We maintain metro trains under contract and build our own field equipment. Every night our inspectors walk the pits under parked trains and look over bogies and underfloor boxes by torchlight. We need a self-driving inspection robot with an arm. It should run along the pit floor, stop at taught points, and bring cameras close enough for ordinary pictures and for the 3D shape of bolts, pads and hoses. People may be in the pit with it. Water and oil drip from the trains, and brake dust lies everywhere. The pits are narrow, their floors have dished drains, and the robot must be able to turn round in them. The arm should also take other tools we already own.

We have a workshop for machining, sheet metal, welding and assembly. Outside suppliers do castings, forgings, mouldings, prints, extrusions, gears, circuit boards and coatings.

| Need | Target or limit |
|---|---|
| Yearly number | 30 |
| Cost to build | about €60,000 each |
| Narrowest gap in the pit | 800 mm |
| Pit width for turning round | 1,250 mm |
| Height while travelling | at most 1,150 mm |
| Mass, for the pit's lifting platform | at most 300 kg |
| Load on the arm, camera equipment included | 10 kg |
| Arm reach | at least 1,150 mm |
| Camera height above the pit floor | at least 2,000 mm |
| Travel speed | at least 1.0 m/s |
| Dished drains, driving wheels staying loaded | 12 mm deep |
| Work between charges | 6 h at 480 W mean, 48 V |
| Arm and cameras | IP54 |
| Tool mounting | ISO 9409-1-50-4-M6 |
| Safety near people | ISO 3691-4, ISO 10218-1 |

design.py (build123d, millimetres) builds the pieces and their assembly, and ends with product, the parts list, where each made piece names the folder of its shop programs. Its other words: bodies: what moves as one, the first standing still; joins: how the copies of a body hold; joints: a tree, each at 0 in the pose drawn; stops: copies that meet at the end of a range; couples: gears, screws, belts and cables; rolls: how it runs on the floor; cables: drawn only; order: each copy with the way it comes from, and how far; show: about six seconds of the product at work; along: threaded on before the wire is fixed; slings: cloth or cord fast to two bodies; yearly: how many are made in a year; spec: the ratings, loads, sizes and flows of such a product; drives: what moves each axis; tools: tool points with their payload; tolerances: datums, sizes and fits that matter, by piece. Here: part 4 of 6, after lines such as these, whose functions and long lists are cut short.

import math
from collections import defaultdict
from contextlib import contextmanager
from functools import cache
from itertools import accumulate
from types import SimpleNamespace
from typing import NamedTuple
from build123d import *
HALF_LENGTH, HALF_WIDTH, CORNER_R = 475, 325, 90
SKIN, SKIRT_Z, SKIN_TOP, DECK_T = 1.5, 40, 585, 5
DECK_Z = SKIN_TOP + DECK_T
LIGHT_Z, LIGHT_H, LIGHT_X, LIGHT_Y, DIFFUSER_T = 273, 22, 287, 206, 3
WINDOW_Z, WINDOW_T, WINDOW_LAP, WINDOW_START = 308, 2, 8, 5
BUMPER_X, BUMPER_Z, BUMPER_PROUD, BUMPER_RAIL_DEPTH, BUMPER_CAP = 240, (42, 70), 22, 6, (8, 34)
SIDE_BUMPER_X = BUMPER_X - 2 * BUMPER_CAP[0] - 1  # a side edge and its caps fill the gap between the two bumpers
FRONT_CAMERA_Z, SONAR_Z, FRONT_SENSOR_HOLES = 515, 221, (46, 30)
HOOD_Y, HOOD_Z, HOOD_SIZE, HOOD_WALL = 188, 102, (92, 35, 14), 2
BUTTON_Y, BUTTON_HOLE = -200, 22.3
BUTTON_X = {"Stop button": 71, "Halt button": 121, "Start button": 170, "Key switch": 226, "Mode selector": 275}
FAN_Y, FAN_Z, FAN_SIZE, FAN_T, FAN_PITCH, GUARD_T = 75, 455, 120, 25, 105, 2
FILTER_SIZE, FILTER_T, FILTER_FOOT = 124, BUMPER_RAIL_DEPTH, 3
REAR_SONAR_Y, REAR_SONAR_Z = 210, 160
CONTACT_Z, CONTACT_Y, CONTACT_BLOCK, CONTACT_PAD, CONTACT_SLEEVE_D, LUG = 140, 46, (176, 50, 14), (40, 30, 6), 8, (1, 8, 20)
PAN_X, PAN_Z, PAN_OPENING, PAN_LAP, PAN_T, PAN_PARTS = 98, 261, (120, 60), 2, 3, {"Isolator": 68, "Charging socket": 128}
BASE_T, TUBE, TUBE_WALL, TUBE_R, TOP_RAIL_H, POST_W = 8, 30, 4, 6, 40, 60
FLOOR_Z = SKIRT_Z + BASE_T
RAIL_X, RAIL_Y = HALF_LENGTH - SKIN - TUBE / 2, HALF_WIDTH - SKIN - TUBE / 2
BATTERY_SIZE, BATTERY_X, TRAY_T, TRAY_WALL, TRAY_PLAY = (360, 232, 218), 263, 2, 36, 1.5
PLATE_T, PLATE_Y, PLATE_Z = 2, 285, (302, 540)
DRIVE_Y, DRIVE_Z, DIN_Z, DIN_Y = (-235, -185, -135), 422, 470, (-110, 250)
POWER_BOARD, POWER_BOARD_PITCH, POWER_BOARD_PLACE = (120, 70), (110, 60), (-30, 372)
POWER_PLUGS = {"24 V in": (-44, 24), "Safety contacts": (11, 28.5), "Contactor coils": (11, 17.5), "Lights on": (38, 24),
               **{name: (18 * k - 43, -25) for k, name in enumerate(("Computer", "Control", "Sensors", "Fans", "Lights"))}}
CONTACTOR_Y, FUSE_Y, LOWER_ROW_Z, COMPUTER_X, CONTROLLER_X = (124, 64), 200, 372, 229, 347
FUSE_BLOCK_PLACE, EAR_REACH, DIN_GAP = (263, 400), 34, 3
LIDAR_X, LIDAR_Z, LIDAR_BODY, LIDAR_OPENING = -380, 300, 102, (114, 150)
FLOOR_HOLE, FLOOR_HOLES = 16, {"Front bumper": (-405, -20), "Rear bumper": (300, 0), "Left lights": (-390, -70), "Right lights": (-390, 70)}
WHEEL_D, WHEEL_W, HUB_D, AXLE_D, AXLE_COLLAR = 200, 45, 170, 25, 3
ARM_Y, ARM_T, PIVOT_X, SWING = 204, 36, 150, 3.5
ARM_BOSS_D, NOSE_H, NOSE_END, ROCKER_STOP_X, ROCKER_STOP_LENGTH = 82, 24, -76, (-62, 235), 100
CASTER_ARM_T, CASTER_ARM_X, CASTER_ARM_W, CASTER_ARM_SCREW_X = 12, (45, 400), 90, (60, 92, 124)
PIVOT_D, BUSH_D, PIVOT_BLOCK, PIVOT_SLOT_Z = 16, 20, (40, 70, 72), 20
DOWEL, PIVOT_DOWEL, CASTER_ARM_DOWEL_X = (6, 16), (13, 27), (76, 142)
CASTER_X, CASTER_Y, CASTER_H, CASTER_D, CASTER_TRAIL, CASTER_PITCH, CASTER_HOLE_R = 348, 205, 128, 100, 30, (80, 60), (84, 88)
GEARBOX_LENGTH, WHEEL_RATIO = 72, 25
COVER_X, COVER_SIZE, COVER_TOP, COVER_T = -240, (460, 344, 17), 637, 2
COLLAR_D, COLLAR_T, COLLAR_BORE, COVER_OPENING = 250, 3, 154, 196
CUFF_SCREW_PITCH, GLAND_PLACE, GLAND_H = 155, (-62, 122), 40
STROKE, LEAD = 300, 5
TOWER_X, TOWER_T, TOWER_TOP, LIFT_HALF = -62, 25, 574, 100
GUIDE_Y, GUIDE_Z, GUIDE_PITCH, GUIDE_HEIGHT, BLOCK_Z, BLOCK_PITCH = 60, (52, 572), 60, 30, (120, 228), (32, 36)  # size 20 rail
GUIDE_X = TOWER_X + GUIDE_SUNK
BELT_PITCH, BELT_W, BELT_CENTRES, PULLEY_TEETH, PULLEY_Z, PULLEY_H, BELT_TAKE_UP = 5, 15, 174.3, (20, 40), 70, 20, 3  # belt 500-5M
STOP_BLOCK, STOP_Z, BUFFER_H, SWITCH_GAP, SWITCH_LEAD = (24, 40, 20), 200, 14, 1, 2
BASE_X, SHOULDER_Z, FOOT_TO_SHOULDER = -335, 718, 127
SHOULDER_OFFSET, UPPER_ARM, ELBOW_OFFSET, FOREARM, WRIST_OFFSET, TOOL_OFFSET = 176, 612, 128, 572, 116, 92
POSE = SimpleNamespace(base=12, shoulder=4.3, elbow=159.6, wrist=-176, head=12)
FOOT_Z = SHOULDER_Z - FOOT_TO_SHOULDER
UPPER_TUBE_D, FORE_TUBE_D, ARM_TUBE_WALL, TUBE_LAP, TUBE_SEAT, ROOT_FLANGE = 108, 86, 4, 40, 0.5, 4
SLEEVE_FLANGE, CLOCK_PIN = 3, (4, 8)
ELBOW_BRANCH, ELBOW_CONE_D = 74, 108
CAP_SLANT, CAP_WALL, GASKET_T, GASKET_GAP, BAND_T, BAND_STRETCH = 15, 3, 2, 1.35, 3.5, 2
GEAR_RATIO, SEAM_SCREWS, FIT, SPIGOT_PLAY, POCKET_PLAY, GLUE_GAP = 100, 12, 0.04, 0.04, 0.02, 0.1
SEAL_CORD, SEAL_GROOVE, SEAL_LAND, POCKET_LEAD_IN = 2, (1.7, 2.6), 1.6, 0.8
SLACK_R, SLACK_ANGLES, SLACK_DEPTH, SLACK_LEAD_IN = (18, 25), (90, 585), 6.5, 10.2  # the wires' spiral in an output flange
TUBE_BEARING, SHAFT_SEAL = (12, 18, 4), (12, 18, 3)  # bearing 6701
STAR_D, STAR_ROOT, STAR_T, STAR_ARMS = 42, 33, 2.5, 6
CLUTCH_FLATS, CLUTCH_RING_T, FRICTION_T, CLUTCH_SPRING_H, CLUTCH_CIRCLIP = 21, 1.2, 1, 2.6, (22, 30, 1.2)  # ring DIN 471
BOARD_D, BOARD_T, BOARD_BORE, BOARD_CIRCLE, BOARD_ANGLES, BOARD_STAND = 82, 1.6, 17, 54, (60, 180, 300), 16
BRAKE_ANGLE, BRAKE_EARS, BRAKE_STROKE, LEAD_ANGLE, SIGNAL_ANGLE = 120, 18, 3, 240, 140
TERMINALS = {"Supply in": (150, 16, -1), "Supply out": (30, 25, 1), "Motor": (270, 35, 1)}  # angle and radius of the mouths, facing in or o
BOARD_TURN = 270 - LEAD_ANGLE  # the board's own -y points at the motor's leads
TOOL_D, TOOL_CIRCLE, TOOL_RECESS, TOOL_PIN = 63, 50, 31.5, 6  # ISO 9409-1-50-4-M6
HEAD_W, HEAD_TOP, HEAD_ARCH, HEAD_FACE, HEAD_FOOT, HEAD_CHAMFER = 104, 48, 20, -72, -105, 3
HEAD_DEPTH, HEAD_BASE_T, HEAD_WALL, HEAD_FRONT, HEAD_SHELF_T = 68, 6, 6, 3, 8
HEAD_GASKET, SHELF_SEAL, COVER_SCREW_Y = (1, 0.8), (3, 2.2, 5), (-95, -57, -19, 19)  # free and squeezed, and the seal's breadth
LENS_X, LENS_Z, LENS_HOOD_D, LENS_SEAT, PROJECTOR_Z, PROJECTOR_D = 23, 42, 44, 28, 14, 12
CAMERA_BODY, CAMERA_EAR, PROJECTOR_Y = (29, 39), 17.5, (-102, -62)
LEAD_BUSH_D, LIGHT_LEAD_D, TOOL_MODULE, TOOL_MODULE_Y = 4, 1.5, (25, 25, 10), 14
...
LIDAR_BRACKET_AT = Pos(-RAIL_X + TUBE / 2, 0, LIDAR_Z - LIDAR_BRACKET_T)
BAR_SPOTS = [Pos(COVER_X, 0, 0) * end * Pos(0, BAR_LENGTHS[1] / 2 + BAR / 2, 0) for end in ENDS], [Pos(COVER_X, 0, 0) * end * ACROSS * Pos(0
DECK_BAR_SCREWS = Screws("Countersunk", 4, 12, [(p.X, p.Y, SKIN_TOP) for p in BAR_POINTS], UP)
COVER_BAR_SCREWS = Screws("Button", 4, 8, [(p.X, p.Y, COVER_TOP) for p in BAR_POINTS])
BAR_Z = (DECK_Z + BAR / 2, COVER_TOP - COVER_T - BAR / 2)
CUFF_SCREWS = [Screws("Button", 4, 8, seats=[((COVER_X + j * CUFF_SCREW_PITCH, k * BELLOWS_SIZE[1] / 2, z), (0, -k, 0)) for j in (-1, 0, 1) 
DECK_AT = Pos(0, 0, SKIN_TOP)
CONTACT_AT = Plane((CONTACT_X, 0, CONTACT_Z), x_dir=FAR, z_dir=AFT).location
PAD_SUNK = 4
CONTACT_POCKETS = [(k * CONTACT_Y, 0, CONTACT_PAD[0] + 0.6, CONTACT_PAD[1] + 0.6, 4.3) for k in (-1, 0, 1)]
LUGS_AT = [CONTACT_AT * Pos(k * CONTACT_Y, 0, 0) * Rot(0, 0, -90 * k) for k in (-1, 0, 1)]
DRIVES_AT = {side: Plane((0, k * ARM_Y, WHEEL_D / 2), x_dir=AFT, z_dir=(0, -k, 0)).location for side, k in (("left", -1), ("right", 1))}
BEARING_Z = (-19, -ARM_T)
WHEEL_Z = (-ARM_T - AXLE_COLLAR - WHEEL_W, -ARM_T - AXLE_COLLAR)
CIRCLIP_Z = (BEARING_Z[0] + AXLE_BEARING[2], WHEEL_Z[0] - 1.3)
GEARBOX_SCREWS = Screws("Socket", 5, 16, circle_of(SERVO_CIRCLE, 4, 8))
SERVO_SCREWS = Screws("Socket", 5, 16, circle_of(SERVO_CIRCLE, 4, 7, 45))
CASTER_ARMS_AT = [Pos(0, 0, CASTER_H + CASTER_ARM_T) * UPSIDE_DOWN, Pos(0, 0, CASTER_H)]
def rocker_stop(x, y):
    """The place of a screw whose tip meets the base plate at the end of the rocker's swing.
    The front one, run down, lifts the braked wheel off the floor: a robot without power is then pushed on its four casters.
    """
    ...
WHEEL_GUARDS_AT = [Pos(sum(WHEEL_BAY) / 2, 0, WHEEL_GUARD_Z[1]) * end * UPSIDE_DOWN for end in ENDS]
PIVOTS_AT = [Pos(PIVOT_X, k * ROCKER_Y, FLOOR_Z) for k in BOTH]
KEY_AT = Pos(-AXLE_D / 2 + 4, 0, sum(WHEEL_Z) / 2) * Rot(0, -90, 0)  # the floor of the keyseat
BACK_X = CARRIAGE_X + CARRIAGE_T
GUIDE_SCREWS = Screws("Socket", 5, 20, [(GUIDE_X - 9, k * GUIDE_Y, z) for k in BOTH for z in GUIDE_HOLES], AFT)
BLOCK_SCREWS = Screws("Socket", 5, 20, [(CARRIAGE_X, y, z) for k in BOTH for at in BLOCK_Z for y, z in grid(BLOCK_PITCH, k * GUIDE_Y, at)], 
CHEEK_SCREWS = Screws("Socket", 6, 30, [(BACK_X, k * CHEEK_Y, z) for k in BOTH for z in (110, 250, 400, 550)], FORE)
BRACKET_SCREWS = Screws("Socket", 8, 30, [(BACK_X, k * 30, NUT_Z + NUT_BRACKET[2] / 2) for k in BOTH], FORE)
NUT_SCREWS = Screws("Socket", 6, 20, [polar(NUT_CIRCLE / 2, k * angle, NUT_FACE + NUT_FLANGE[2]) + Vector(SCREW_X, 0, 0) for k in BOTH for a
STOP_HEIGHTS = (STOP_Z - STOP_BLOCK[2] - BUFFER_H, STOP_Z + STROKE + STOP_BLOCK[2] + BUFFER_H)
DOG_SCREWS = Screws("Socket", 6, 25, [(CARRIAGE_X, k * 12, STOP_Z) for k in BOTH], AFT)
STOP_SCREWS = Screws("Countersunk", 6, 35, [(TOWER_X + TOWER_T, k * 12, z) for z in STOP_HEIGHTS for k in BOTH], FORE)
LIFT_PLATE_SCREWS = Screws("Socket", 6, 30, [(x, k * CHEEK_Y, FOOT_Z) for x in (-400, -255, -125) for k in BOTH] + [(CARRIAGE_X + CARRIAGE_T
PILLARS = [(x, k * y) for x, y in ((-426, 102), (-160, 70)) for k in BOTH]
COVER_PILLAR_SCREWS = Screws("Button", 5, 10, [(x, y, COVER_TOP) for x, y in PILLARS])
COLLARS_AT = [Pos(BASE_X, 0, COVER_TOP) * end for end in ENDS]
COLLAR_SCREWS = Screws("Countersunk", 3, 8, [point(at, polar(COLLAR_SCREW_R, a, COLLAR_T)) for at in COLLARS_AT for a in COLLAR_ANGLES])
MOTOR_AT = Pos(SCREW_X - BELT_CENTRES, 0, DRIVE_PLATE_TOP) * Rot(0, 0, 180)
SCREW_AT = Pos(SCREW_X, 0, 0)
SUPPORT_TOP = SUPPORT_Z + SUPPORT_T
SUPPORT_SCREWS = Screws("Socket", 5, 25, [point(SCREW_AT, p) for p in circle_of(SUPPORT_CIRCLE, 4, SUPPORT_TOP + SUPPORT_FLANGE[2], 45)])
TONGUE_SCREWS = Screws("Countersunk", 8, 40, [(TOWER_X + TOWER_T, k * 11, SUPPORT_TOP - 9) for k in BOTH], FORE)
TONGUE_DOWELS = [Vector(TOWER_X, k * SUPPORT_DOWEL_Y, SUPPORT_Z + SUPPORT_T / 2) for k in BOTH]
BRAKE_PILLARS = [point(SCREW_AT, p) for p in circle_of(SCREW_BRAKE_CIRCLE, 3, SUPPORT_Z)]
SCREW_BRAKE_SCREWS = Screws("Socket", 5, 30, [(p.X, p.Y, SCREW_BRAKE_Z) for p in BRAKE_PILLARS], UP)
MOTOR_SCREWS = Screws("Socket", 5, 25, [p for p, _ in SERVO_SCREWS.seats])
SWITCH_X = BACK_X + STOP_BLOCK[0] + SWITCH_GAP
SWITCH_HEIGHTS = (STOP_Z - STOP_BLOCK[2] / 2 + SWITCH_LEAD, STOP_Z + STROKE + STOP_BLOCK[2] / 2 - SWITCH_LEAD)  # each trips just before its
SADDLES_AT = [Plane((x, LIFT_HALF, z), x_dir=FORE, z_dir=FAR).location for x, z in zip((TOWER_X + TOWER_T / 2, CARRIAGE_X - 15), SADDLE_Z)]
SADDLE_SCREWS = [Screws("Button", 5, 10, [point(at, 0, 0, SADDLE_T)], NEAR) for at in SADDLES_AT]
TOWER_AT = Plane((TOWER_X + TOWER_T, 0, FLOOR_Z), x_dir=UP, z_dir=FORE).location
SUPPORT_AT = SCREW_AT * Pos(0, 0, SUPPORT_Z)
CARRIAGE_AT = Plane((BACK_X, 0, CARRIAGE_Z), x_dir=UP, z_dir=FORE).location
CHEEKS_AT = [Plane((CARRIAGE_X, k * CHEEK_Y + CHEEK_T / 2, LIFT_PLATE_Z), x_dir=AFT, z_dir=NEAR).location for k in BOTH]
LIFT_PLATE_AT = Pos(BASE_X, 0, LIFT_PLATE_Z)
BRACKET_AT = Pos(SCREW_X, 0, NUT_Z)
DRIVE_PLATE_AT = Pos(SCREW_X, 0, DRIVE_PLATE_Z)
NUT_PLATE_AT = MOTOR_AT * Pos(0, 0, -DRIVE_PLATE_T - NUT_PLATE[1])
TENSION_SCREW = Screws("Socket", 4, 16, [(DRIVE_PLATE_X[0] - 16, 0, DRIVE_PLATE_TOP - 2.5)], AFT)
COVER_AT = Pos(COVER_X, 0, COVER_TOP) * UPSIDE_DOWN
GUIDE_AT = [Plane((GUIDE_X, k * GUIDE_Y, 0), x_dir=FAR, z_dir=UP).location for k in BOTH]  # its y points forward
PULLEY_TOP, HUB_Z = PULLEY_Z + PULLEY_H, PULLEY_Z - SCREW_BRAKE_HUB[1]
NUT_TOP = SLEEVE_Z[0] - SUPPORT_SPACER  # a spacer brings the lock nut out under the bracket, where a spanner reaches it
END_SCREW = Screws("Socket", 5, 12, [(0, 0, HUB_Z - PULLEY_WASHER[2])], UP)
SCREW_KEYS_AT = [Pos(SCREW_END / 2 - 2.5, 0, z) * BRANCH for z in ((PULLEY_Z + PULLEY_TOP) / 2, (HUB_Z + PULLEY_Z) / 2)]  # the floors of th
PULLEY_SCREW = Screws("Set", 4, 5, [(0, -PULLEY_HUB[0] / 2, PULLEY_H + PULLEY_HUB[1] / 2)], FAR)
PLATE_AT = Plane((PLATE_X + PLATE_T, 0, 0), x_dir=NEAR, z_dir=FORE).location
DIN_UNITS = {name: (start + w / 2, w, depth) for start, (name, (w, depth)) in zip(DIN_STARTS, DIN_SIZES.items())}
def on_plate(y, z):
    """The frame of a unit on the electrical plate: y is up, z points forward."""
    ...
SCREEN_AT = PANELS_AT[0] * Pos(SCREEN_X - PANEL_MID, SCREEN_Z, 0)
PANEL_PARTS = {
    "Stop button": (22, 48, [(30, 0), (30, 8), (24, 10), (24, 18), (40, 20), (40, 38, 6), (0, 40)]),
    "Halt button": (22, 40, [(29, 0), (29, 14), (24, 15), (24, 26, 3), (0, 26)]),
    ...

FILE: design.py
def make_clinch_nut(m):
    shank, body, height = CLINCH[m]
    return make_turned([(m, -0.9), (shank, -0.9), (shank, 0), (body, 0), (body, height), (m, height)])


def make_bearing_ring(size, inner):
    bore, d, width = size
    race, mid = bore + 0.32 * (d - bore) + 0.06 * (not inner), width / 2
    track = [(race, mid - 1.5), (race + 3, mid), (race, mid + 1.5)]
    if inner:
        return make_turned([(bore, width), (bore, 0), (race, 0), *track, (race, width)])
    return make_turned([(race, 0.3), *track, (race, width - 0.3), (d - 3, width - 0.3), (d - 3, width), (d, width), (d, 0), (d - 3, 0), (d - 3, 0.3)])


def make_circlip(root, d, t):
    with BuildPart() as part:
        rod(d, 0, t)
        rod(root, 0, t, mode=Mode.SUBTRACT)
        slab((0, d), 3, (0, t), Mode.SUBTRACT)
    return part.part


# ---------------------------------------------------------------- the copies, in the order in which they go together
PLACES, BODIES, JOINS, JOINTS, DRIVES, COUPLES = defaultdict(list), {"chassis": []}, [], [], [], []
ORDER, OPEN_GROUPS, STOPS = [], [], []


def numbers(v):
    return [round(c, 4) + 0.0 for c in Vector(v)]


def put(piece, place, body="chassis"):
    PLACES[piece].append(place)
    BODIES.setdefault(body, []).append(f"{piece}-{len(PLACES[piece])}")
    return BODIES[body][-1]


def step(copies, come=None, travel=0, **words):
    move = {"from": numbers(come), "travel": travel} if come else {}
    if "path" in words:
        words["path"] = [numbers(v) for v in words["path"]]
    (OPEN_GROUPS[-1] if OPEN_GROUPS else ORDER).append({"put": copies, **move, **words})
    return copies


def fit(piece, place, body="chassis", come=None, travel=0, **words):
    return step([put(piece, place, body)], come, travel, **words)[0]


def fit_all(piece, places, body="chassis", come=None, travel=0, **words):
    return step([put(piece, place, body) for place in places], come, travel, **words)


def screw_in(row, body="chassis", frame=Location(), path=None):
    if path:
        return [fit(row.name, place, body, path=path(place.position)) for place in row.places(frame)]
    ways = defaultdict(list)
    for place in row.places(frame):
        ways[tuple(numbers(way(place, UP)))].append(place)
    return [name for come, places in ways.items() for name in fit_all(row.name, places, body, come, row.length + 4)]


def nuts_on(piece, row, grip, body="chassis", frame=Location()):
    """A nut behind each screw of a row, past so much material."""
    places = row.nuts(grip, frame)
    return fit_all(piece, places, body, way(places[0], UP), 12)


def join(kind, first, *others):
    JOINS.extend([first, other, kind] for other in others)


@contextmanager
def group(name):
    OPEN_GROUPS.append([])
    yield
    ORDER.append({"group": name, "steps": OPEN_GROUPS.pop()})


def hinge(name, on, moves, frame, along=UP, **words):
    JOINTS.append({"name": name, "type": "hinge", "on": on, "moves": moves, "at": numbers(frame.position), "axis": numbers(way(frame, along)), **words})


def bearing(name, place, outer_body, inner_body, come, travel):
    return step([put(f"{name} outer ring", place, outer_body), put(f"{name} inner ring", place, inner_body)], come, travel)


def press_dowels(piece, points, body="chassis", along=UP):
    """Each stands half out of the piece, along that way."""
    join("press", piece, *fit_all("Dowel", [Plane(p, z_dir=along).location * Pos(0, 0, -DOWEL[1] / 2) for p in points], body, along, DOWEL[1]))


def weld_frame():
    """MIG welded in a jig, drilled and tapped, then powder coated."""
    base = fit("Base plate", BASE_AT)
    bridges = fit_all("Caster bridge", BRIDGES_AT, come=UP, travel=100)

    def tubes(name, come=UP, travel=60):
        return fit_all(name, FRAME[name][0], come=come, travel=travel)

    sills, ends, runners = tubes("Side sill"), tubes("End sill"), tubes("Runner")
    join("weld", base, *bridges, *sills, *ends, *runners)
    join("weld", fit("Battery tray", TRAY_AT, come=UP, travel=80), *runners)
    posts, rear, front = tubes("Main post"), tubes("Rear post"), tubes("Front post")
    for k in (0, 1):
        join("weld", sills[k], posts[k], posts[k + 2])
    join("weld", ends[0], *rear)
    join("weld", ends[1], *front)
    join("weld", tubes("Front rail")[0], *front)
    join("weld", tubes("Slot rail", travel=200)[0], *posts[:2])
    cross = tubes("Cross rail", FORE, 100)
    for rail in cross:
        join("weld", rail, *posts[2:])
    shelf_rail = tubes("Shelf rail", travel=260)[0]
    join("weld", shelf_rail, *rear)
    join("weld", fit("Shelf", SHELF_AT, path=[(0, 0, 5), (0, 0, 100), (-320, 0, 0), (0, 0, 200)]), shelf_rail, cross[0])
    sides, tops = tubes("Top side rail"), tubes("Top end rail")
    for k in (0, 1):
        join("weld", sides[k], posts[k], posts[k + 2])
    join("weld", tops[0], *rear)
    join("weld", tubes("Tower tie")[0], *sides)
    for k, tie in enumerate(tubes("Corner tie")):
        join("weld", tie, sides[k % 2], tops[1 - k // 2])


def fit_caster(k, body):
    (x, y), fork, wheel = CASTERS[k], f"caster {k + 1}", f"caster wheel {k + 1}"
    at, axle = Pos(x, y, 0), Pos(x + CASTER_TRAIL, y, CASTER_D / 2) * Rot(-90, 0, 0)
    step([put("Caster plate", at, body), put("Caster fork", at, fork), put("Caster wheel", axle, wheel)], DOWN, 140)
    screw_in(CASTER_SCREWS[k], body)
    hinge(fork, body, fork, at * Pos(0, 0, CASTER_H - 10))
    hinge(wheel, fork, wheel, axle)


def fit_drive(k, side):
    at, pivot_at = DRIVES_AT[side], PIVOTS_AT[k]
    arm, wheel, motor, inward, outward = f"{side} swing arm", f"{side} wheel", f"{side} motor", way(at, UP), way(at, DOWN)
    with group(f"{side} axle"):
        axle = fit("Axle", at, wheel)
        outboard = bearing("Axle bearing", at * Pos(0, 0, BEARING_Z[1]), arm, wheel, inward, 40)
        join("press", axle, outboard[1])
    with group(f"{side} drive"):
        swing = fit("Swing arm", at, arm)
        join("press", swing, fit("Pivot bush", at * Pos(PIVOT_X, 0, -ARM_T), arm, inward, 50))
        press_dowels(swing, CASTER_ARM_DOWELS[k], arm)
        inboard = bearing("Axle bearing", at * Pos(0, 0, BEARING_Z[0]), arm, wheel, inward, 40)
        # The punch bears on the axle's collar and the outboard outer ring, and the anvil on both inboard rings, so that no ball takes the force.
        step([f"@{side} axle"], outward, 50)
        join("press", swing, inboard[0], outboard[0])
        join("press", axle, inboard[1])
        fit("Circlip", at * Pos(0, 0, CIRCLIP_Z[0] + 0.05), wheel, inward, 20)
        join("press", axle, fit("Wheel key", at * KEY_AT, wheel, way(at, FORE), 40))
        with group(f"{side} wheel"):
            hub_at = at * Pos(0, 0, WHEEL_Z[0]) * ABOUT
            join("glue", fit("Wheel hub", hub_at, wheel), fit("Tyre", hub_at, wheel, outward, 60))
        step([f"@{side} wheel"], outward, 70)
        fit("Circlip", at * Pos(0, 0, CIRCLIP_Z[1] + 0.05), wheel, outward, 20)
        _, output, sun = step([put("Gearbox case", at, arm), put("Gearbox output", at, wheel), put("Gearbox input", at, motor)], inward, 60)
        screw_in(GEARBOX_SCREWS, arm, at)
        face = at * Pos(0, 0, GEARBOX_LENGTH)
        servo = step([put("Servo motor", face, arm), put("Servo shaft", face, motor)], inward, 50)
        join("press", servo[1], sun)  # it is keyed, and gripped by the clamping hub inside the bought gearbox
        screw_in(SERVO_SCREWS, arm, face)
        block = fit("Pivot block", pivot_at, come=DOWN, travel=90)
        join("press", block, fit("Pivot pin", pivot_at * Pos(0, -PIVOT_BLOCK[1] / 2, WHEEL_D / 2 - FLOOR_Z) * Rot(-90, 0, 0), come=inward, travel=90))
    step([f"@{side} drive"], path=[(0, 0, 150), (-7.5, 0, 0), outward * 420])
    hinge(arm, "chassis", arm, Pos(point(at, PIVOT_X, 0, -ARM_T / 2)), FAR, range=[-SWING, SWING], holds_by="load")  # the floor tilts it
    hinge(wheel, arm, wheel, Pos(point(at, 0, 0, -ARM_T / 2)), FAR)
    hinge(motor, arm, motor, Pos(face.position), FAR)
    fit("Caster arm", CASTER_ARMS_AT[k], arm, path=[(0, 0, 40), (40, 0, 0), outward * 30, (440, 0, 0)])
    screw_in(CASTER_ARM_SCREWS[k], arm)
    for x, seat, angle in zip(ROCKER_STOP_X, ((WHEEL_D + NOSE_H) / 2, CASTER_H + CASTER_ARM_T), (-SWING, SWING)):
        name, y = f"{side} rocker stop {'front' if x < 0 else 'rear'}", pivot_at.position.Y
        with group(name):
            screw = fit(f"Hex screw M10x{ROCKER_STOP_LENGTH}", rocker_stop(x, y), arm)
            fit("Stop nut", Pos(x, y, seat), arm, DOWN, ROCKER_STOP_LENGTH)
        step([f"@{name}"], UP, ROCKER_STOP_LENGTH)
        STOPS.append({"joint": arm, "at": angle, "between": [screw, "Base plate-1"]})
    fit_caster(k + 2, arm)
    fit("Wheel guard", WHEEL_GUARDS_AT[k], come=outward, travel=100)
    COUPLES.append({"follows": motor, "drive": wheel, "ratio": WHEEL_RATIO, "between": [sun, output], "unit": True})
    DRIVES.append({"joint": wheel, "by": servo, "rated": 28, "peak": 80, "speed": 690, "brake": True})


def fit_lift():
    fit_all("Drive spacer", [Pos(p.X, p.Y, FLOOR_Z) for p, _ in DRIVE_PLATE_SCREWS.seats], come=UP, travel=60)
    with group("lift drive"):
        fit("Drive plate", DRIVE_PLATE_AT)
        servo = step([put("Servo motor", MOTOR_AT), put("Servo shaft", MOTOR_AT, "lift motor")], UP, 50)
        small_at = MOTOR_AT * Pos(0, 0, PULLEY_Z - DRIVE_PLATE_TOP)
        fit("Motor nut plate", NUT_PLATE_AT, come=DOWN, travel=40)
        screw_in(MOTOR_SCREWS, frame=MOTOR_AT)
        small = fit("Motor pulley", small_at, "lift motor", DOWN, 40)
        screw_in(PULLEY_SCREW, "lift motor", small_at)
    step(["@lift drive"], path=[(0, 0, 70), (-64, 0, 0), (0, -450, 0)])
    screw_in(DRIVE_PLATE_SCREWS)
    with group("screw bearing"):
        fit("Bearing bracket", SUPPORT_AT)
        step([put("Screw bearing housing", SCREW_AT), put("Screw bearing sleeve", SCREW_AT, "lift screw")], UP, 40)
        screw_in(SUPPORT_SCREWS)
    with group("carriage"):
        fit("Carriage plate", CARRIAGE_AT, "lift")
        fit_all("Carriage cheek", CHEEKS_AT, "lift", FORE, 40)
        screw_in(CHEEK_SCREWS, "lift")
        dog = fit("Stop block", Plane((BACK_X, 0, STOP_Z), x_dir=UP, z_dir=AFT).location, "lift", AFT, 40)
        screw_in(DOG_SCREWS, "lift")
    with group("tower"):
        press_dowels(fit("Lift tower", TOWER_AT), TONGUE_DOWELS, along=FORE)
        fit_all("Guide rail", GUIDE_AT, come=FORE, travel=40)
        screw_in(GUIDE_SCREWS)
        for z in BLOCK_Z:
            fit_all("Guide block", [at * Pos(0, 0, z) for at in GUIDE_AT], "lift", UP, 560)
        stops = fit_all("Stop block", [Plane((TOWER_X, 0, z), x_dir=UP, z_dir=FORE).location for z in STOP_HEIGHTS], come=FORE, travel=40)
        screw_in(STOP_SCREWS)
        buffers = fit_all("Buffer", [Pos(TOWER_X - 15, 0, z) for z in (STOP_HEIGHTS[0] + STOP_BLOCK[2] / 2, STOP_HEIGHTS[1] - STOP_BLOCK[2] / 2 - BUFFER_H)], come=FORE, travel=40)
        for block, buffer, height in zip(stops, buffers, (0, STROKE)):
            join("glue", block, buffer)
            STOPS.append({"joint": "lift", "at": height, "between": [dog, buffer]})
        step(["@carriage"], FORE, 60)
        screw_in(BLOCK_SCREWS, "lift")
        step(["@screw bearing"], FORE, 380)
        screw_in(TONGUE_SCREWS)
        fit("Nut bracket", BRACKET_AT, "lift", FORE, 90)
        spindle, nut = step([put("Ball screw", SCREW_AT, "lift screw"), put("Ball nut", SCREW_AT, "lift")], UP, 560)
        for name in ("Bearing spacer", "Bearing nut"):
            fit(name, SCREW_AT * Pos(0, 0, NUT_TOP), "lift screw", DOWN, 80)
        # With the carriage down, the screw in its bearing centres the nut and its bracket, which float until these screws are drawn up.
        screw_in(BRACKET_SCREWS, "lift", path=lambda at: [(90, 0, 0)])
        screw_in(NUT_SCREWS, "lift")
        join("press", spindle, *fit_all("Screw key", [SCREW_AT * at for at in SCREW_KEYS_AT], "lift screw", path=[(12, 0, 0), (0, 0, -70)]))
        fit_all("Brake pillar", [Pos(p) * UPSIDE_DOWN for p in BRAKE_PILLARS], come=DOWN, travel=70)
    step(["@tower"], UP, 560)
    screw_in(TOWER_FOOT_SCREWS)
    screw_in(TOWER_TOP_SCREWS, path=lambda at: [(60, 0, 0), (0, 0, 100)])
    fit_all("Limit switch", [Pos(SWITCH_X, 0, z) * BRANCH for z in SWITCH_HEIGHTS], come=AFT, travel=60)
    fit_all("Switch nut", [Pos(TOWER_X + TOWER_T, 0, z) * BRANCH for z in SWITCH_HEIGHTS], path=[(60, 0, 0), (0, 0, 450)])
    for at, row, body in zip(SADDLES_AT, SADDLE_SCREWS, ("chassis", "lift")):
        fit("Cable saddle", at, body, FAR, 20)
        screw_in(row, body)
    large_at = SCREW_AT * Pos(0, 0, PULLEY_Z)
    large = fit("Screw pulley", large_at, "lift screw", DOWN, 70)
    belt = fit("Lift belt", large_at * Pos(0, 0, 2.5), in_place="wound")  # an endless belt, looped on with the motor slid in
    step([put("Screw brake", SCREW_AT), put("Screw brake hub", SCREW_AT, "lift screw")], DOWN, 50)
    fit("Pulley washer", SCREW_AT * Pos(0, 0, HUB_Z), "lift screw", DOWN, 50)
    screw_in(END_SCREW, "lift screw", SCREW_AT)
    screw_in(SCREW_BRAKE_SCREWS)
    screw_in(TENSION_SCREW)
    fit("Pulley cover", HATCH_AT, come=DOWN, travel=20)
    screw_in(HATCH_SCREWS)
    lift_plate = fit("Lift plate", LIFT_PLATE_AT, "lift", UP, 40)
    screw_in(LIFT_PLATE_SCREWS, "lift")
    join("press", lift_plate, *fit_all("Foot dowel", [Pos(p) * Pos(0, 0, -11) for p in FOOT_PINS], "lift", UP, 30))
    fit_all("Cover pillar", [Pos(x, y, FOOT_Z) for x, y in PILLARS], "lift", UP, 30)
    JOINTS.append({"name": "lift", "type": "slide", "on": "chassis", "moves": "lift", "at": [GUIDE_X - 10, 0, sum(BLOCK_Z) / 2], "axis": [0, 0, 1], "range": [0, STROKE]})
    hinge("lift screw", "chassis", "lift screw", SCREW_AT * Pos(0, 0, SUPPORT_TOP - 5))
    hinge("lift motor", "chassis", "lift motor", MOTOR_AT)
    COUPLES.append({"follows": "lift screw", "drive": "lift", "ratio": -360 / LEAD, "between": [spindle, nut], "unit": True})
    COUPLES.append({"follows": "lift motor", "drive": "lift screw", "between": [small, large], "belt": belt})
    DRIVES.append({"joint": "lift", "by": servo, "rated": 1500, "peak": 2800, "speed": 50, "brake": True})


def fit_electrics():
    with group("service pan"):
        fit("Service pan", PAN_AT)
        for name, x in PAN_PARTS.items():
            panel_part(name, PAN_AT * Pos(PAN_X - x, 0, PAN_T), PAN_T)
    step(["@service pan"], path=[(0, -1, 0), (-60, 0, 0), (0, 100, 0)])
    screw_in(PAN_SCREWS)
    with group("electrical plate"):
        sheet = fit("Electrical plate", PLATE_AT)
        join("press", sheet, *fit_all("Board standoff", [PLATE_AT * Pos(-p.Y, p.Z, 0) for p, _ in POWER_BOARD_SCREWS.seats], come=AFT, travel=20))
        for row, grip in [*((row, 3) for row in UNIT_SCREWS.values()), (DIN_SCREWS, 1)]:
            join("press", sheet, *nuts_on("Clinch nut M4", row, grip + PLATE_T))
        fit("Distribution board", POWER_BOARD_AT, come=FORE, travel=30)
        screw_in(POWER_BOARD_SCREWS)
        rail = fit("Top-hat rail", on_plate(sum(DIN_Y) / 2, DIN_Z), come=FORE, travel=30)
        screw_in(DIN_SCREWS)
        for name, (y, _, _) in DIN_UNITS.items():
            join("clamp", rail, fit(name, on_plate(y, DIN_Z), come=FAR, travel=400))  # by the unit's own sprung clip, which isn't drawn
        fit_all("Servo drive", [on_plate(y, DRIVE_Z) for y in DRIVE_Y], come=FORE, travel=130)
        fit_all("Contactor", [on_plate(y, LOWER_ROW_Z) for y in CONTACTOR_Y], come=FORE, travel=130)
        fit("Main fuse", on_plate(FUSE_Y, LOWER_ROW_Z), come=FORE, travel=130)
        fit("Branch fuse block", on_plate(*FUSE_BLOCK_PLACE), come=FORE, travel=130)
        for row in UNIT_SCREWS.values():
            screw_in(row)
    step(["@electrical plate"], path=[(-3, 0, 0), (0, -660, 0)])
    screw_in(PLATE_SCREWS)
    fit("Battery", TRAY_AT * Pos(0, 0, TRAY_T), come=AFT, travel=440)
    fit("Battery latch", LATCH_AT, come=AFT, travel=60)
    screw_in(LATCH_SCREWS)
    fit("Computer", Pos(COMPUTER_X, 0, SHELF_TOP), come=UP, travel=270)
    screw_in(COMPUTER_SCREWS)
    fit("Arm controller", Pos(CONTROLLER_X, 0, SHELF_TOP), path=[(0, 0, 2), (-2, 0, 0), (0, -620, 0)])
    screw_in(CONTROLLER_SCREWS)
    for k in BOTH:
        join("glue", f"Corner tie-{3 + (k > 0)}", fit("Antenna", ANTENNAS_AT[k > 0], come=DOWN, travel=30))


def panel_part(name, place, thick, body="chassis"):
    fit(name, place, body, way(place, UP), PANEL_PARTS[name][1] + 15)
    fit(f"Ring nut M{PANEL_PARTS[name][0]}", place * Pos(0, 0, -thick), body, way(place, DOWN), PANEL_PARTS[name][1] + 5)


def bellows_frame(z, body):
    for name, spots in zip(("Long bellows bar", "Short bellows bar"), BAR_SPOTS):
        fit_all(name, [Pos(0, 0, z) * at for at in spots], body, UP, 30)


def fit_deck():
    with group("deck"):
        fit("Deck", DECK_AT)
        bellows_frame(BAR_Z[0], "chassis")
        screw_in(DECK_BAR_SCREWS)
        for name, x in BUTTON_X.items():
            panel_part(name, Pos(x, BUTTON_Y, DECK_Z), DECK_T)
    step(["@deck"], UP, 120)
    screw_in(DECK_SCREWS)
    fit("Bellows", Pos(COVER_X, 0, DECK_Z), come=UP, travel=60)
    screw_in(CUFF_SCREWS[0])
    bellows_frame(BAR_Z[1], "lift")
    screw_in(CUFF_SCREWS[1], "lift")
    with group("lift cover"):
        join("press", fit("Lift cover", COVER_AT, "lift"), *nuts_on("Clinch nut M3", COLLAR_SCREWS, COLLAR_T + COVER_T, "lift"))
        panel_part("Conduit gland", Pos(*GLAND_PLACE, COVER_TOP), COVER_T, "lift")
    step(["@lift cover"], UP, 60)
    screw_in(COVER_PILLAR_SCREWS, "lift")
    screw_in(COVER_BAR_SCREWS, "lift")


def close(s, frame, body):
    fit(f"{s.name} gasket", frame * rim_plane(s, (GASKET_GAP - GASKET_T) / 2).location, body, way(frame, UP), 60)
    cap = fit(f"{s.name} cap", frame, body, way(frame, UP), 80)
    screw_in(cap_screws(s), body, frame)
    join("press", cap, *fit_all("Cap plug", [frame * Pos(p.X, p.Y, s.top - CAP_PLUG_SUNK - CAP_PLUG[1]) for p in cap_seats(s)], body, way(frame, UP), 20))


def on_driver(s, frame):
    return frame * Rot(0, 0, -BOARD_TURN) * Pos(0, 0, levels(s).board)


def build_joint(name, s, frame, out, case, output, on, limit, torque, peak, speed):
    """One joint module as a group. case and output are the bodies on its two sides; on is the one nearer to the base."""
    z, n, rotor, star, below, above = levels(s), s.name, f"{name} rotor", f"{name} star wheel", way(frame, DOWN), way(frame, UP)
    with group(f"{name} stator"):
        cup = fit(f"{n} stator housing", frame, case)
        fit("Wave washer" if s is SMALL else f"{n} wave washer", frame * Pos(0, 0, z.washer), case, below, 90)
        stator = fit(f"{n} stator", frame, case, below, 80)
        join("glue", cup, stator)
    with group(rotor):
        shaft = fit(f"{n} rotor shaft", frame, rotor)
        magnets = fit(f"{n} rotor", frame, rotor, above, 80)
        join("glue", shaft, magnets)
        rear = bearing("Rotor bearing", frame * Pos(0, 0, z.rear), case, rotor, above, 40)
        front = bearing("Rotor bearing", frame * Pos(0, 0, z.front), case, rotor, below, 60)
        join("press", shaft, rear[1], front[1], fit("Shaft seal", frame * Pos(0, 0, z.generator[0]), rotor, below, 20))
    with group(f"{name} output"):
        flange = fit(f"{n} output flange", out, output)
        fit(f"{n} slide ring", out, output, below, 30)
        tube = fit(f"{n} wire tube", out, output, above, 30)
        join("press", flange, tube)
        join("press", tube, fit("Tube bush", out * Pos(0, 0, z.seam) * UPSIDE_DOWN, output, below, 30))
        fit(f"{n} output seal", out * Pos(0, 0, z.lip + SEAL_LAND + SEAL_GROOVE[1] / 2), output, in_place="opened")
    with group(name):
        fit(f"{n} housing", frame, case)
        step([f"@{name} stator"], below, 140)
        step([f"@{rotor}"], below, 150)
        join("press", front[0], fit(f"{n} bearing plate", frame, case, below, 80))
        gear = step([put(f"{n} flexspline", frame, case), put(f"{n} output bearing outer ring", frame, case), put(f"{n} output bearing inner ring", out, output),
                     put(f"{n} circular spline", out, output), put(f"{n} wave generator", frame, rotor)], below, 70)
        join("press", shaft, gear[4])  # the punch bears on the wave generator's cam and the anvil on the rotor's tail, so that no ball takes the force
        screw_in(gear_screws(s), case, frame)
        step([f"@{name} output"], below, 160)
        screw_in(output_screws(s), output, out)
        join("glue", flange, fit("Wire saddle", out * Rot(0, 0, SLACK_ANGLES[1]) * Pos(SLACK_R[1], 0, z.seam) * UPSIDE_DOWN, output, below, 30))
        outer, inner = bearing("Tube bearing", frame * Pos(0, 0, z.tail - TUBE_BEARING[2]), rotor, output, above, 70)
        join("press", shaft, outer)
        join("glue", tube, inner)
        clutch = [fit(piece, frame * Pos(0, 0, height), body, above, 70) for piece, height, body in (
            ("Clutch ring", z.clutch, rotor), ("Friction washer", z.star - FRICTION_T, rotor), ("Brake star wheel", z.star, star), ("Friction washer", z.star + STAR_T, rotor),
            ("Clutch ring", z.spring - CLUTCH_RING_T, rotor), ("Small clutch spring" if name == "base" else f"{n} clutch spring", z.spring, rotor), ("Clutch shim", z.shim, rotor), ("Clutch circlip", z.circlip, rotor))]
        brake_at = frame * Rot(0, 0, BRAKE_ANGLE) * Pos(0, 0, z.lid)
        brake = step([put("Brake solenoid", brake_at, case), put("Brake pin", brake_at * BRAKE_PIN_AT, f"{name} brake")], above, 70)
        screw_in(brake_screws(s), case, frame)
        # The slip torque is measured against the pin, and set within a tenth by the choice of shim, before the encoder ring goes on.
        join("glue", shaft, fit("Motor encoder ring", frame * Pos(0, 0, z.magnets), rotor, above, 70))
        join("glue", tube, fit("Output encoder ring", out * Pos(0, 0, z.magnets), output, above, 70))
        join("press", tube, fit("Tube bush", out * Pos(0, 0, z.magnets), output, above, 70))
        fit_all("Board spacer", [frame * Pos(polar(BOARD_CIRCLE / 2, a, z.lid)) for a in BOARD_ANGLES], case, above, 70)
        fit("Encoder reader", frame * Pos(0, 0, z.reader), case, above, 60)
        board = fit("Driver board", on_driver(s, frame), case, above, 60)
        screw_in(board_screws(s), case, frame)
        join("press", board, fit("Wire grommet", on_driver(s, frame) * Rot(0, 0, TERMINALS["Supply in"][0]), case, above, 60))
        close(s, frame, case)
    moves = output if on == case else case
    hinge(name, on, moves, frame * Pos(0, 0, z.rings), range=limit)
    hinge(rotor, case, rotor, frame * Pos(0, 0, z.iron))
    # The star wheel slips at 4, 2 or 1 N m, by the joint's size: under what pin and gear bear, and above what the stretched arm asks
    # (2.8 N m at the shoulder) until each lining has lost 0.3. The base bears no weight: it has the small joints' spring and slips at 1 N m,
    # since the wheel brakes alone hold the vehicle against it.
    hinge(f"{name} clutch", rotor, star, frame * Pos(0, 0, z.star + STAR_T / 2), holds_by=[clutch[3], clutch[2]])
    JOINTS.append({"name": f"{name} brake", "type": "slide", "on": case, "moves": f"{name} brake", "at": numbers(point(brake_at * BRAKE_PIN_AT, 0, 0, 25)), "axis": numbers(way(brake_at, FORE)), "range": [0, BRAKE_STROKE], "holds_by": brake})
    COUPLES.append({"follows": rotor, "drive": name, "ratio": (GEAR_RATIO + 1) * (1 if on == case else -1), "between": [gear[4], gear[3 if on == case else 0]], "unit": True})
    DRIVES.append({"joint": name, "by": [stator, magnets], "rated": torque, "peak": peak, "speed": speed, "brake": True})


def seam(s, mouth, body):
    """Screws and band on a collar; the frame has its origin in the mouth and z pointing out of it."""
    screw_in(seam_screws(s, -s.band / 2), body, mouth)
    fit(f"{s.name} seam band", mouth * Pos(0, 0, 0.25 - s.band), body, in_place="opened")  # an endless band, stretched over the housing


def mouth_of(s, frame):
    return frame * Pos(s.branch, 0, 0) * BRANCH


def pin_tube(tube, at, d, span, body):
    for hole in moved(at, arm_tube_holes(d, span)):
        join("press", tube, fit("Clocking pin", Plane(hole.at + hole.along * 0.2, z_dir=hole.along).location, body, -hole.along, 20))

def fit_arm():
    full = [-360, 360]  # the joints' own range; with the outside cable on, the controller keeps base and wrists within half of it
    build_joint("base", LARGE, J1, J1_OUT, "shoulder", "lift", "lift", full, 330, 430, 120)
    build_joint("shoulder", LARGE, J2, J2_OUT, "upper arm", "shoulder", "shoulder", full, 330, 430, 120)
    build_joint("elbow", MEDIUM, J3, J3_OUT, "upper arm", "forearm", "upper arm", [-165 - POSE.elbow, round(165 - POSE.elbow, 1)], 150, 200, 180)
    build_joint("wrist 1", SMALL, J4, J4_OUT, "forearm", "wrist 1", "forearm", full, 56, 105, 180)
    build_joint("wrist 2", SMALL, J5, J5_OUT, "wrist 1", "wrist 2", "wrist 1", full, 56, 105, 180)
    build_joint("wrist 3", SMALL, J6, J6_OUT, "wrist 2", "tool", "wrist 2", full, 56, 105, 180)

    with group("tool flange"):
        join("glue", fit("Tool flange", FLANGE_AT, "tool"), fit("Tool module", FLANGE_AT * Pos(0, TOOL_MODULE_Y, FLANGE_FLOOR), "tool", way(FLANGE_AT, UP), 30))
        fit("Tool socket", FLANGE_AT * Pos(0, SMALL.collar / 2, SOCKET_Z) * Rot(-90, 0, 0), "tool", way(FLANGE_AT, FAR), 20)
    with group("forearm"):
        step(["@wrist 3"])
        step(["@tool flange"], way(TOOL, UP), 30)
        seam(SMALL, FLANGE_AT * Pos(0, 0, TOOL_LENGTH), "tool")
        step(["@wrist 2"], way(J5, UP), 40)
        seam(SMALL, mouth_of(SMALL, J6), "wrist 2")
        step(["@wrist 1"], way(J4, UP), 40)
        seam(SMALL, mouth_of(SMALL, J5), "wrist 1")
        wrist_end, elbow_end, back = mouth_of(SMALL, J4), ELBOW * Pos(ELBOW_BRANCH, 0, 0) * BRANCH, way(J4, AFT)
        with group("forearm tube"):
            at = elbow_end * ABOUT * Pos(0, 0, SLEEVE_FLANGE)
            tube = fit("Forearm tube", at, "forearm")
            sleeves = [fit("Forearm sleeve", end * ABOUT, "forearm", way(end, DOWN), TUBE_LAP + 10) for end in (wrist_end, elbow_end)]
            join("glue", tube, *sleeves)
            pin_tube(tube, at, FORE_TUBE_D, FORE_TUBE_SPAN, "forearm")
        step(["@forearm tube"], back, 30)
        seam(SMALL, wrist_end, "forearm")
        for name, place in zip(("Wrist strap", "Elbow strap"), reversed(STRAPS_AT)):
            join("clamp", tube, fit(name, place, "forearm", back, FOREARM))
        join("glue", sleeves[1], fit("Elbow housing", ELBOW, "forearm", back, 40))  # this small seam bears the elbow's moment, so it is bonded as well as screwed
        seam(SMALL, elbow_end, "forearm")
        close(MEDIUM, ELBOW, "forearm")
    with group("arm"):
        step(["@shoulder"])
        step(["@base"], way(J2, DOWN), 40)
        seam(LARGE, mouth_of(LARGE, J1), "shoulder")
        root, elbow_end, along = mouth_of(LARGE, J2), mouth_of(MEDIUM, J3), way(J2, AFT)
        with group("upper arm tube"):
            at = root * Pos(0, 0, ROOT_FLANGE)
            tube = fit("Upper arm tube", at, "upper arm")
            join("glue", tube, *[fit(name, end, "upper arm", way(end, DOWN), TUBE_LAP + 10) for name, end in (("Upper arm root", root), ("Upper arm sleeve", elbow_end))])
            pin_tube(tube, at, UPPER_TUBE_D, UPPER_TUBE_SPAN, "upper arm")
        step(["@upper arm tube"], along, 40)
        seam(LARGE, root, "upper arm")
        step(["@elbow"], along, 40)
        seam(MEDIUM, elbow_end, "upper arm")
        step(["@forearm"], path=[way(J3, DOWN) * 30, (0, 0, 350)])
        seam(MEDIUM, ELBOW * Pos(0, 0, -ELBOW_DROP) * UPSIDE_DOWN, "forearm")
        fit("Arm foot", FOOT_AT, "lift", DOWN, 40)
        seam(LARGE, FOOT_AT * Pos(0, 0, FOOT_H), "lift")
    step(["@arm"], UP, 120)
    screw_in(FOOT_SCREWS, "lift", path=lambda at: [(0, 0, -60), (-260, 0, 0)])
    for at in COLLARS_AT:
        fit("Collar half", at, "lift", path=[(0, 0, 2.9), way(at, AFT) * 90, (0, 150, 0), (0, 0, 40)] if at is COLLARS_AT[0] else [(0, 0, 2.9), way(at, AFT) * 180])
    screw_in(COLLAR_SCREWS, "lift")
    join("press", "Large housing-1", fit("Collar seal", Pos(BASE_X, 0, COVER_TOP + COLLAR_T), "shoulder", in_place="opened"))  # an endless ring, stretched over the housing


def fit_head():
    front, up = way(TOOL, UP), way(TOOL, FAR)
    join("press", "Tool flange-1", fit("Head dowel", TOOL * Pos(0, TOOL_CIRCLE / 2, -6.5), "tool", front, 30))
    with group("head base"):
        base = fit("Head base", TOOL, "tool")
        hub = fit("Camera hub", TOOL, "tool", front, 40)
        screw_in(CAMERA_HUB_SCREWS, "tool", TOOL)
    with group("head"):
        at = TOOL * HEAD_SHELF_AT
        shelf = fit("Head shelf", at, "tool")
        join("glue", shelf, fit("Shelf seal", at * Pos(0, 0, (HEAD_SHELF_T - SHELF_SEAL[2]) / 2), "tool", front, 70))
        join("press", shelf, *fit_all("Lead bush", [at * Pos(k * LENS_X, PROJECTOR_Z, 0) for k in BOTH], "tool", up, 20))
        lenses = [TOOL * Pos(k * LENS_X, HEAD_FACE, LENS_Z) * REARWARD for k in BOTH]
        hoods = fit_all("Lens hood", lenses, "tool", -up, 30)
        join("press", shelf, *hoods)
        for hood, window in zip(hoods, fit_all("Lens window", [lens * Pos(0, 0, 1 - HOOD_LENGTH) for lens in lenses], "tool", -up, 20)):
            join("glue", hood, window)
        cameras = fit_all("Head camera", [lens * Pos(0, 0, HEAD_SHELF_T) for lens in lenses], "tool", up, 50)
        screw_in(CAMERA_SCREWS, "tool", TOOL)
        join("glue", shelf, fit("Pattern projector", at * Pos(0, PROJECTOR_Z, PROJECTOR_Y[0] - HEAD_FACE), "tool", up, 70),
             *fit_all("Fill light", [at * Pos(k * 26, PROJECTOR_Z - 1, -24) for k in BOTH], "tool", -up, 40))
        step(["@head base"], -front, 40)
        join("glue", shelf, base)  # flange sealant, which closes the shelf's fourth edge
        screw_in(SHELF_SCREWS, "tool", TOOL)
    step(["@head"], front, 40)
    screw_in(HEAD_SCREWS, "tool", TOOL)
    for unit, port in zip((hub, hub, *cameras), CAMERA_HUB_PORTS + CAMERA_PORTS):
        join("clamp", unit, fit("Patch plug", TOOL * port, "tool", up, PATCH_PLUG_LENGTHS[0] + 6))  # by the plug's own latch, whose spring isn't drawn
    fit("Head gasket", TOOL * Pos(0, 0, HEAD_BASE_T - (HEAD_GASKET[0] - HEAD_GASKET[1]) / 2), "tool", front, 90)
    cover = fit("Head cover", TOOL, "tool", front, 90)
    screw_in(COVER_SCREWS, "tool", TOOL)  # the last joint is turned a quarter for the two that lie behind its branch
    join("press", cover, fit("Grommet", TOOL * GROMMET_AT, "tool", way(TOOL * GROMMET_AT, UP), 20))
    join("glue", "Small housing-2", fit("Conduit saddle", J5, "wrist 1", way(J5, FORE), 50))


def corner_lights(end, skin):
    for place in (end, end * mirrored_corner(LIGHT_Z)):
        strip = fit("Light strip", place, come=way(place, (-0.7071, -0.7071, 0)), travel=60)
        join("glue", strip, skin, fit("Light diffuser", place, come=way(place, (0.7071, 0.7071, 0)), travel=30))


def fit_skins():
    with group("lidar"):
        fit("Lidar bracket", LIDAR_BRACKET_AT)
        fit("Lidar", Pos(LIDAR_X, 0, LIDAR_Z), come=UP, travel=130)
        screw_in(LIDAR_SCREWS)
    fit("Slot floor", SLOT_FLOOR_AT, come=FORE, travel=320)
    screw_in(SLOT_SCREWS)
    screw_in(SLOT_WALL_SCREWS)
    step(["@lidar"], path=[(2, 0, 0), (0, 0, -60), (0, -420, 0)])
    screw_in(LIDAR_BRACKET_SCREWS, path=lambda at: [(14, 0, 0), (0, math.copysign(320, at.Y), 0)])
    with group("front skin"):
        skin = fit("Front skin", ABOUT)
        join("weld", fit("Front fascia", ABOUT, come=UP, travel=40), skin, fit("Slot ceiling", SLOT_CEILING_AT, come=AFT, travel=360))
        corner_lights(ABOUT, skin)
        for name, z in (("Front camera", FRONT_CAMERA_Z), ("Ultrasonic sensor", SONAR_Z)):
            panel_part(name, Pos(-HALF_LENGTH, 0, z) * Rot(0, -90, 0), SKIN)
        fit_all("Intake hood", [ABOUT * Pos(HALF_LENGTH, k * HOOD_Y, HOOD_Z) for k in BOTH], come=FORE, travel=30)
        fit_all("Hood screw", [Pos(SKIN - HALF_LENGTH, y, z) * BRANCH for y, z in HOOD_SCREWS], come=AFT, travel=20)
    step(["@front skin"], FORE, 380)
    screw_in(FASCIA_SCREWS)
    screw_in(FRONT_SKIN_SCREWS)
    with group("charging block"):
        fit("Contact block", CONTACT_AT)
        fit_all("Charging contact", [CONTACT_AT * Pos(x, y, CONTACT_BLOCK[2] - PAD_SUNK) for x, y, *_ in CONTACT_POCKETS], come=AFT, travel=20)
        for name in ("Contact sleeve", "Cable lug"):
            fit_all(name, LUGS_AT, come=FORE, travel=20)
        screw_in(PAD_SCREWS)
    with group("rear skin"):
        skin = fit("Rear skin", Location())
        corner_lights(Location(), skin)
        for place in (Location(), mirrored_corner((WINDOW_Z + SKIN_TOP) / 2)):
            join("glue", skin, fit("Corner window", place, come=way(place, (0.7071, 0.7071, 0)), travel=40))  # on elastic tape, which isn't drawn
        for name, depth in (("Fan", 0), ("Fan guard", FAN_T)):
            fit_all(name, [Pos(HALF_LENGTH - SKIN - depth, k * FAN_Y, FAN_Z) * BRANCH for k in BOTH], come=FORE, travel=60)
        fit_all("Fan filter", [Pos(HALF_LENGTH, k * FAN_Y, FAN_Z) * BRANCH * ACROSS for k in BOTH], come=AFT, travel=20)
        screw_in(FAN_SCREWS)
        nuts_on("Lock nut M4", FAN_SCREWS, FILTER_FOOT + SKIN + FAN_T + GUARD_T)
        for k in BOTH:
            panel_part("Ultrasonic sensor", Pos(HALF_LENGTH, k * REAR_SONAR_Y, REAR_SONAR_Z) * BRANCH, SKIN)
        step(["@charging block"], FORE, 30)
        screw_in(CONTACT_SCREWS)
    step(["@rear skin"], AFT, 320)
    screw_in(REAR_SKIN_SCREWS)
    with group("screen panel"):
        fit("Screen panel", PANELS_AT[0])
        fit("Touchscreen", SCREEN_AT, come=FAR, travel=40)
        screw_in(SCREEN_SCREWS)
    step(["@screen panel"], NEAR, 80)
    fit("Side panel", PANELS_AT[1], come=FAR, travel=40)
    screw_in(PANEL_SCREWS)
    for end, row in zip(ENDS, BUMPER_SCREWS):
        rail = fit("Bumper rail", end, come=way(end, AFT), travel=270)
        screw_in(row)
        edge = fit("Bumper edge", end, come=way(end, AFT), travel=290)
        join("snap", rail, edge)
        for k in BOTH:
            join("glue", edge, fit("Bumper cap", end * Pos(BUMPER_X - BUMPER_CAP[0] / 2, k * (HALF_WIDTH + BUMPER_PROUD / 2), SKIRT_Z), come=way(end, FORE), travel=20))
    side_rails = [fit("Side bumper rail", end, come=way(end, FAR), travel=30) for end in ENDS]
    screw_in(SIDE_BUMPER_SCREWS)
    for end, rail in zip(ENDS, side_rails):
        edge = fit("Side bumper edge", end, come=way(end, FAR), travel=30)
        join("snap", rail, edge)
        for k in BOTH:
            join("glue", edge, fit("Bumper cap", end * Pos(k * (SIDE_BUMPER_X + BUMPER_CAP[0] / 2), HALF_WIDTH + BUMPER_PROUD / 2, SKIRT_Z), come=way(end, FAR), travel=30))
    join("glue", "Base plate-1", *fit_all("Floor light", FLOOR_LIGHTS_AT, come=DOWN, travel=20))


POWER_BOARD_AT = on_plate(*POWER_BOARD_PLACE) * Pos(0, 0, POWER_BOARD_STAND - PLATE_T)
STRAPS_AT = [ELBOW * Pos(x, 0, 0) * BRANCH * Rot(0, 0, -90) for x in STRAP_PLACES]
ANTENNAS_AT = [at * Pos(0, 0, -TOP_RAIL_H / 2 - 110) for at in FRAME["Corner tie"][0][2:]]
FLOOR_LIGHTS_AT = [Pos(-310, k * RAIL_Y, SKIRT_Z - 6) for k in BOTH] + [Pos(-RAIL_X, k * 150, SKIRT_Z - 6) * ACROSS for k in BOTH]


def put_together():
    weld_frame()
    join("press", "Base plate-1", *fit_all("Floor grommet", [Pos(x, y, SKIRT_Z) for x, y in FLOOR_HOLES.values()], come=UP, travel=15))
    press_dowels("Base plate-1", PIVOT_DOWELS)
    for k in (0, 1):
        fit_caster(k, "chassis")
    for k, side in enumerate(DRIVES_AT):
        fit_drive(k, side)
    screw_in(PIVOT_SCREWS)
    screw_in(WHEEL_GUARD_SCREWS)
    fit_lift()
    fit_electrics()
    fit_deck()
    fit_arm()
    fit_head()
    fit_skins()


def copies(name, piece):
    return [place * piece for place in PLACES[name]]


put_together()

CABLES, BEND = [], 3.4  # bend radius, in diameters


def rounded(d, *runs):
    """The stations (body, place, direction) along runs of (body, corner, corner, ...)."""
    stops = [(body, Vector(at)) for body, *corners in runs for at in corners]
    legs = [b - a for (_, a), (_, b) in zip(stops, stops[1:])]
    through = [(*stops[0], legs[0])]
    for k, (body, at) in enumerate(stops[1:-1]):
        before, after = legs[k], legs[k + 1]
        reach = min(BEND * d * math.tan(math.radians(before.get_angle(after) / 2)), before.length / (2.05 if k else 1.05), after.length / (2.05 if k + 2 < len(legs) else 1.05))
        through += [(body, at - before.normalized() * reach, before), (body, at + after.normalized() * reach, after)] if reach > 0.2 else [(body, at, after)]
    return [*through, (*stops[-1], legs[-1])]


def cable(d, *runs, colour="black"):
    laid(d, *rounded(d, *runs), colour=colour)


def laid(d, *through, colour="black"):
    CABLES.append({"d": d, "finish": f"{colour} rubber", "through": [[body, numbers(at), numbers(Vector(along).normalized())] for body, at, along in through]})


def lead(d, start, lane, end, *between, colour="grey"):
    """From the face of one unit on the electrical plate, along the plane x = lane, to the face of another."""
    cable(d, ("chassis", start, (lane, *start[1:]), *between, (lane, *end[1:]), end), colour=colour)


def run(d, start, lane, *corners, colour="grey"):
    """From the face of a unit on the electrical plate to the plane x = lane, and on through corners."""
    cable(d, ("chassis", start, (lane, *start[1:]), *corners), colour=colour)


def din(name, across=0, up=0):
    y, _, depth = DIN_UNITS[name]
    return PLATE_X - depth, y + across, DIN_Z + up


def drive(k, z):
    return PLATE_X - 100, DRIVE_Y[k], z


def contactor(k, across, up):
    return PLATE_X - 66, CONTACTOR_Y[k] + across, LOWER_ROW_Z + up


def branch_fuse(across, up):
    return PLATE_X - 40, FUSE_BLOCK_PLACE[0] + across, FUSE_BLOCK_PLACE[1] + up


def plug(name):
    return tuple(point(POWER_BOARD_AT, *POWER_PLUGS[name], 12) + Vector(0, -2.5, 0))
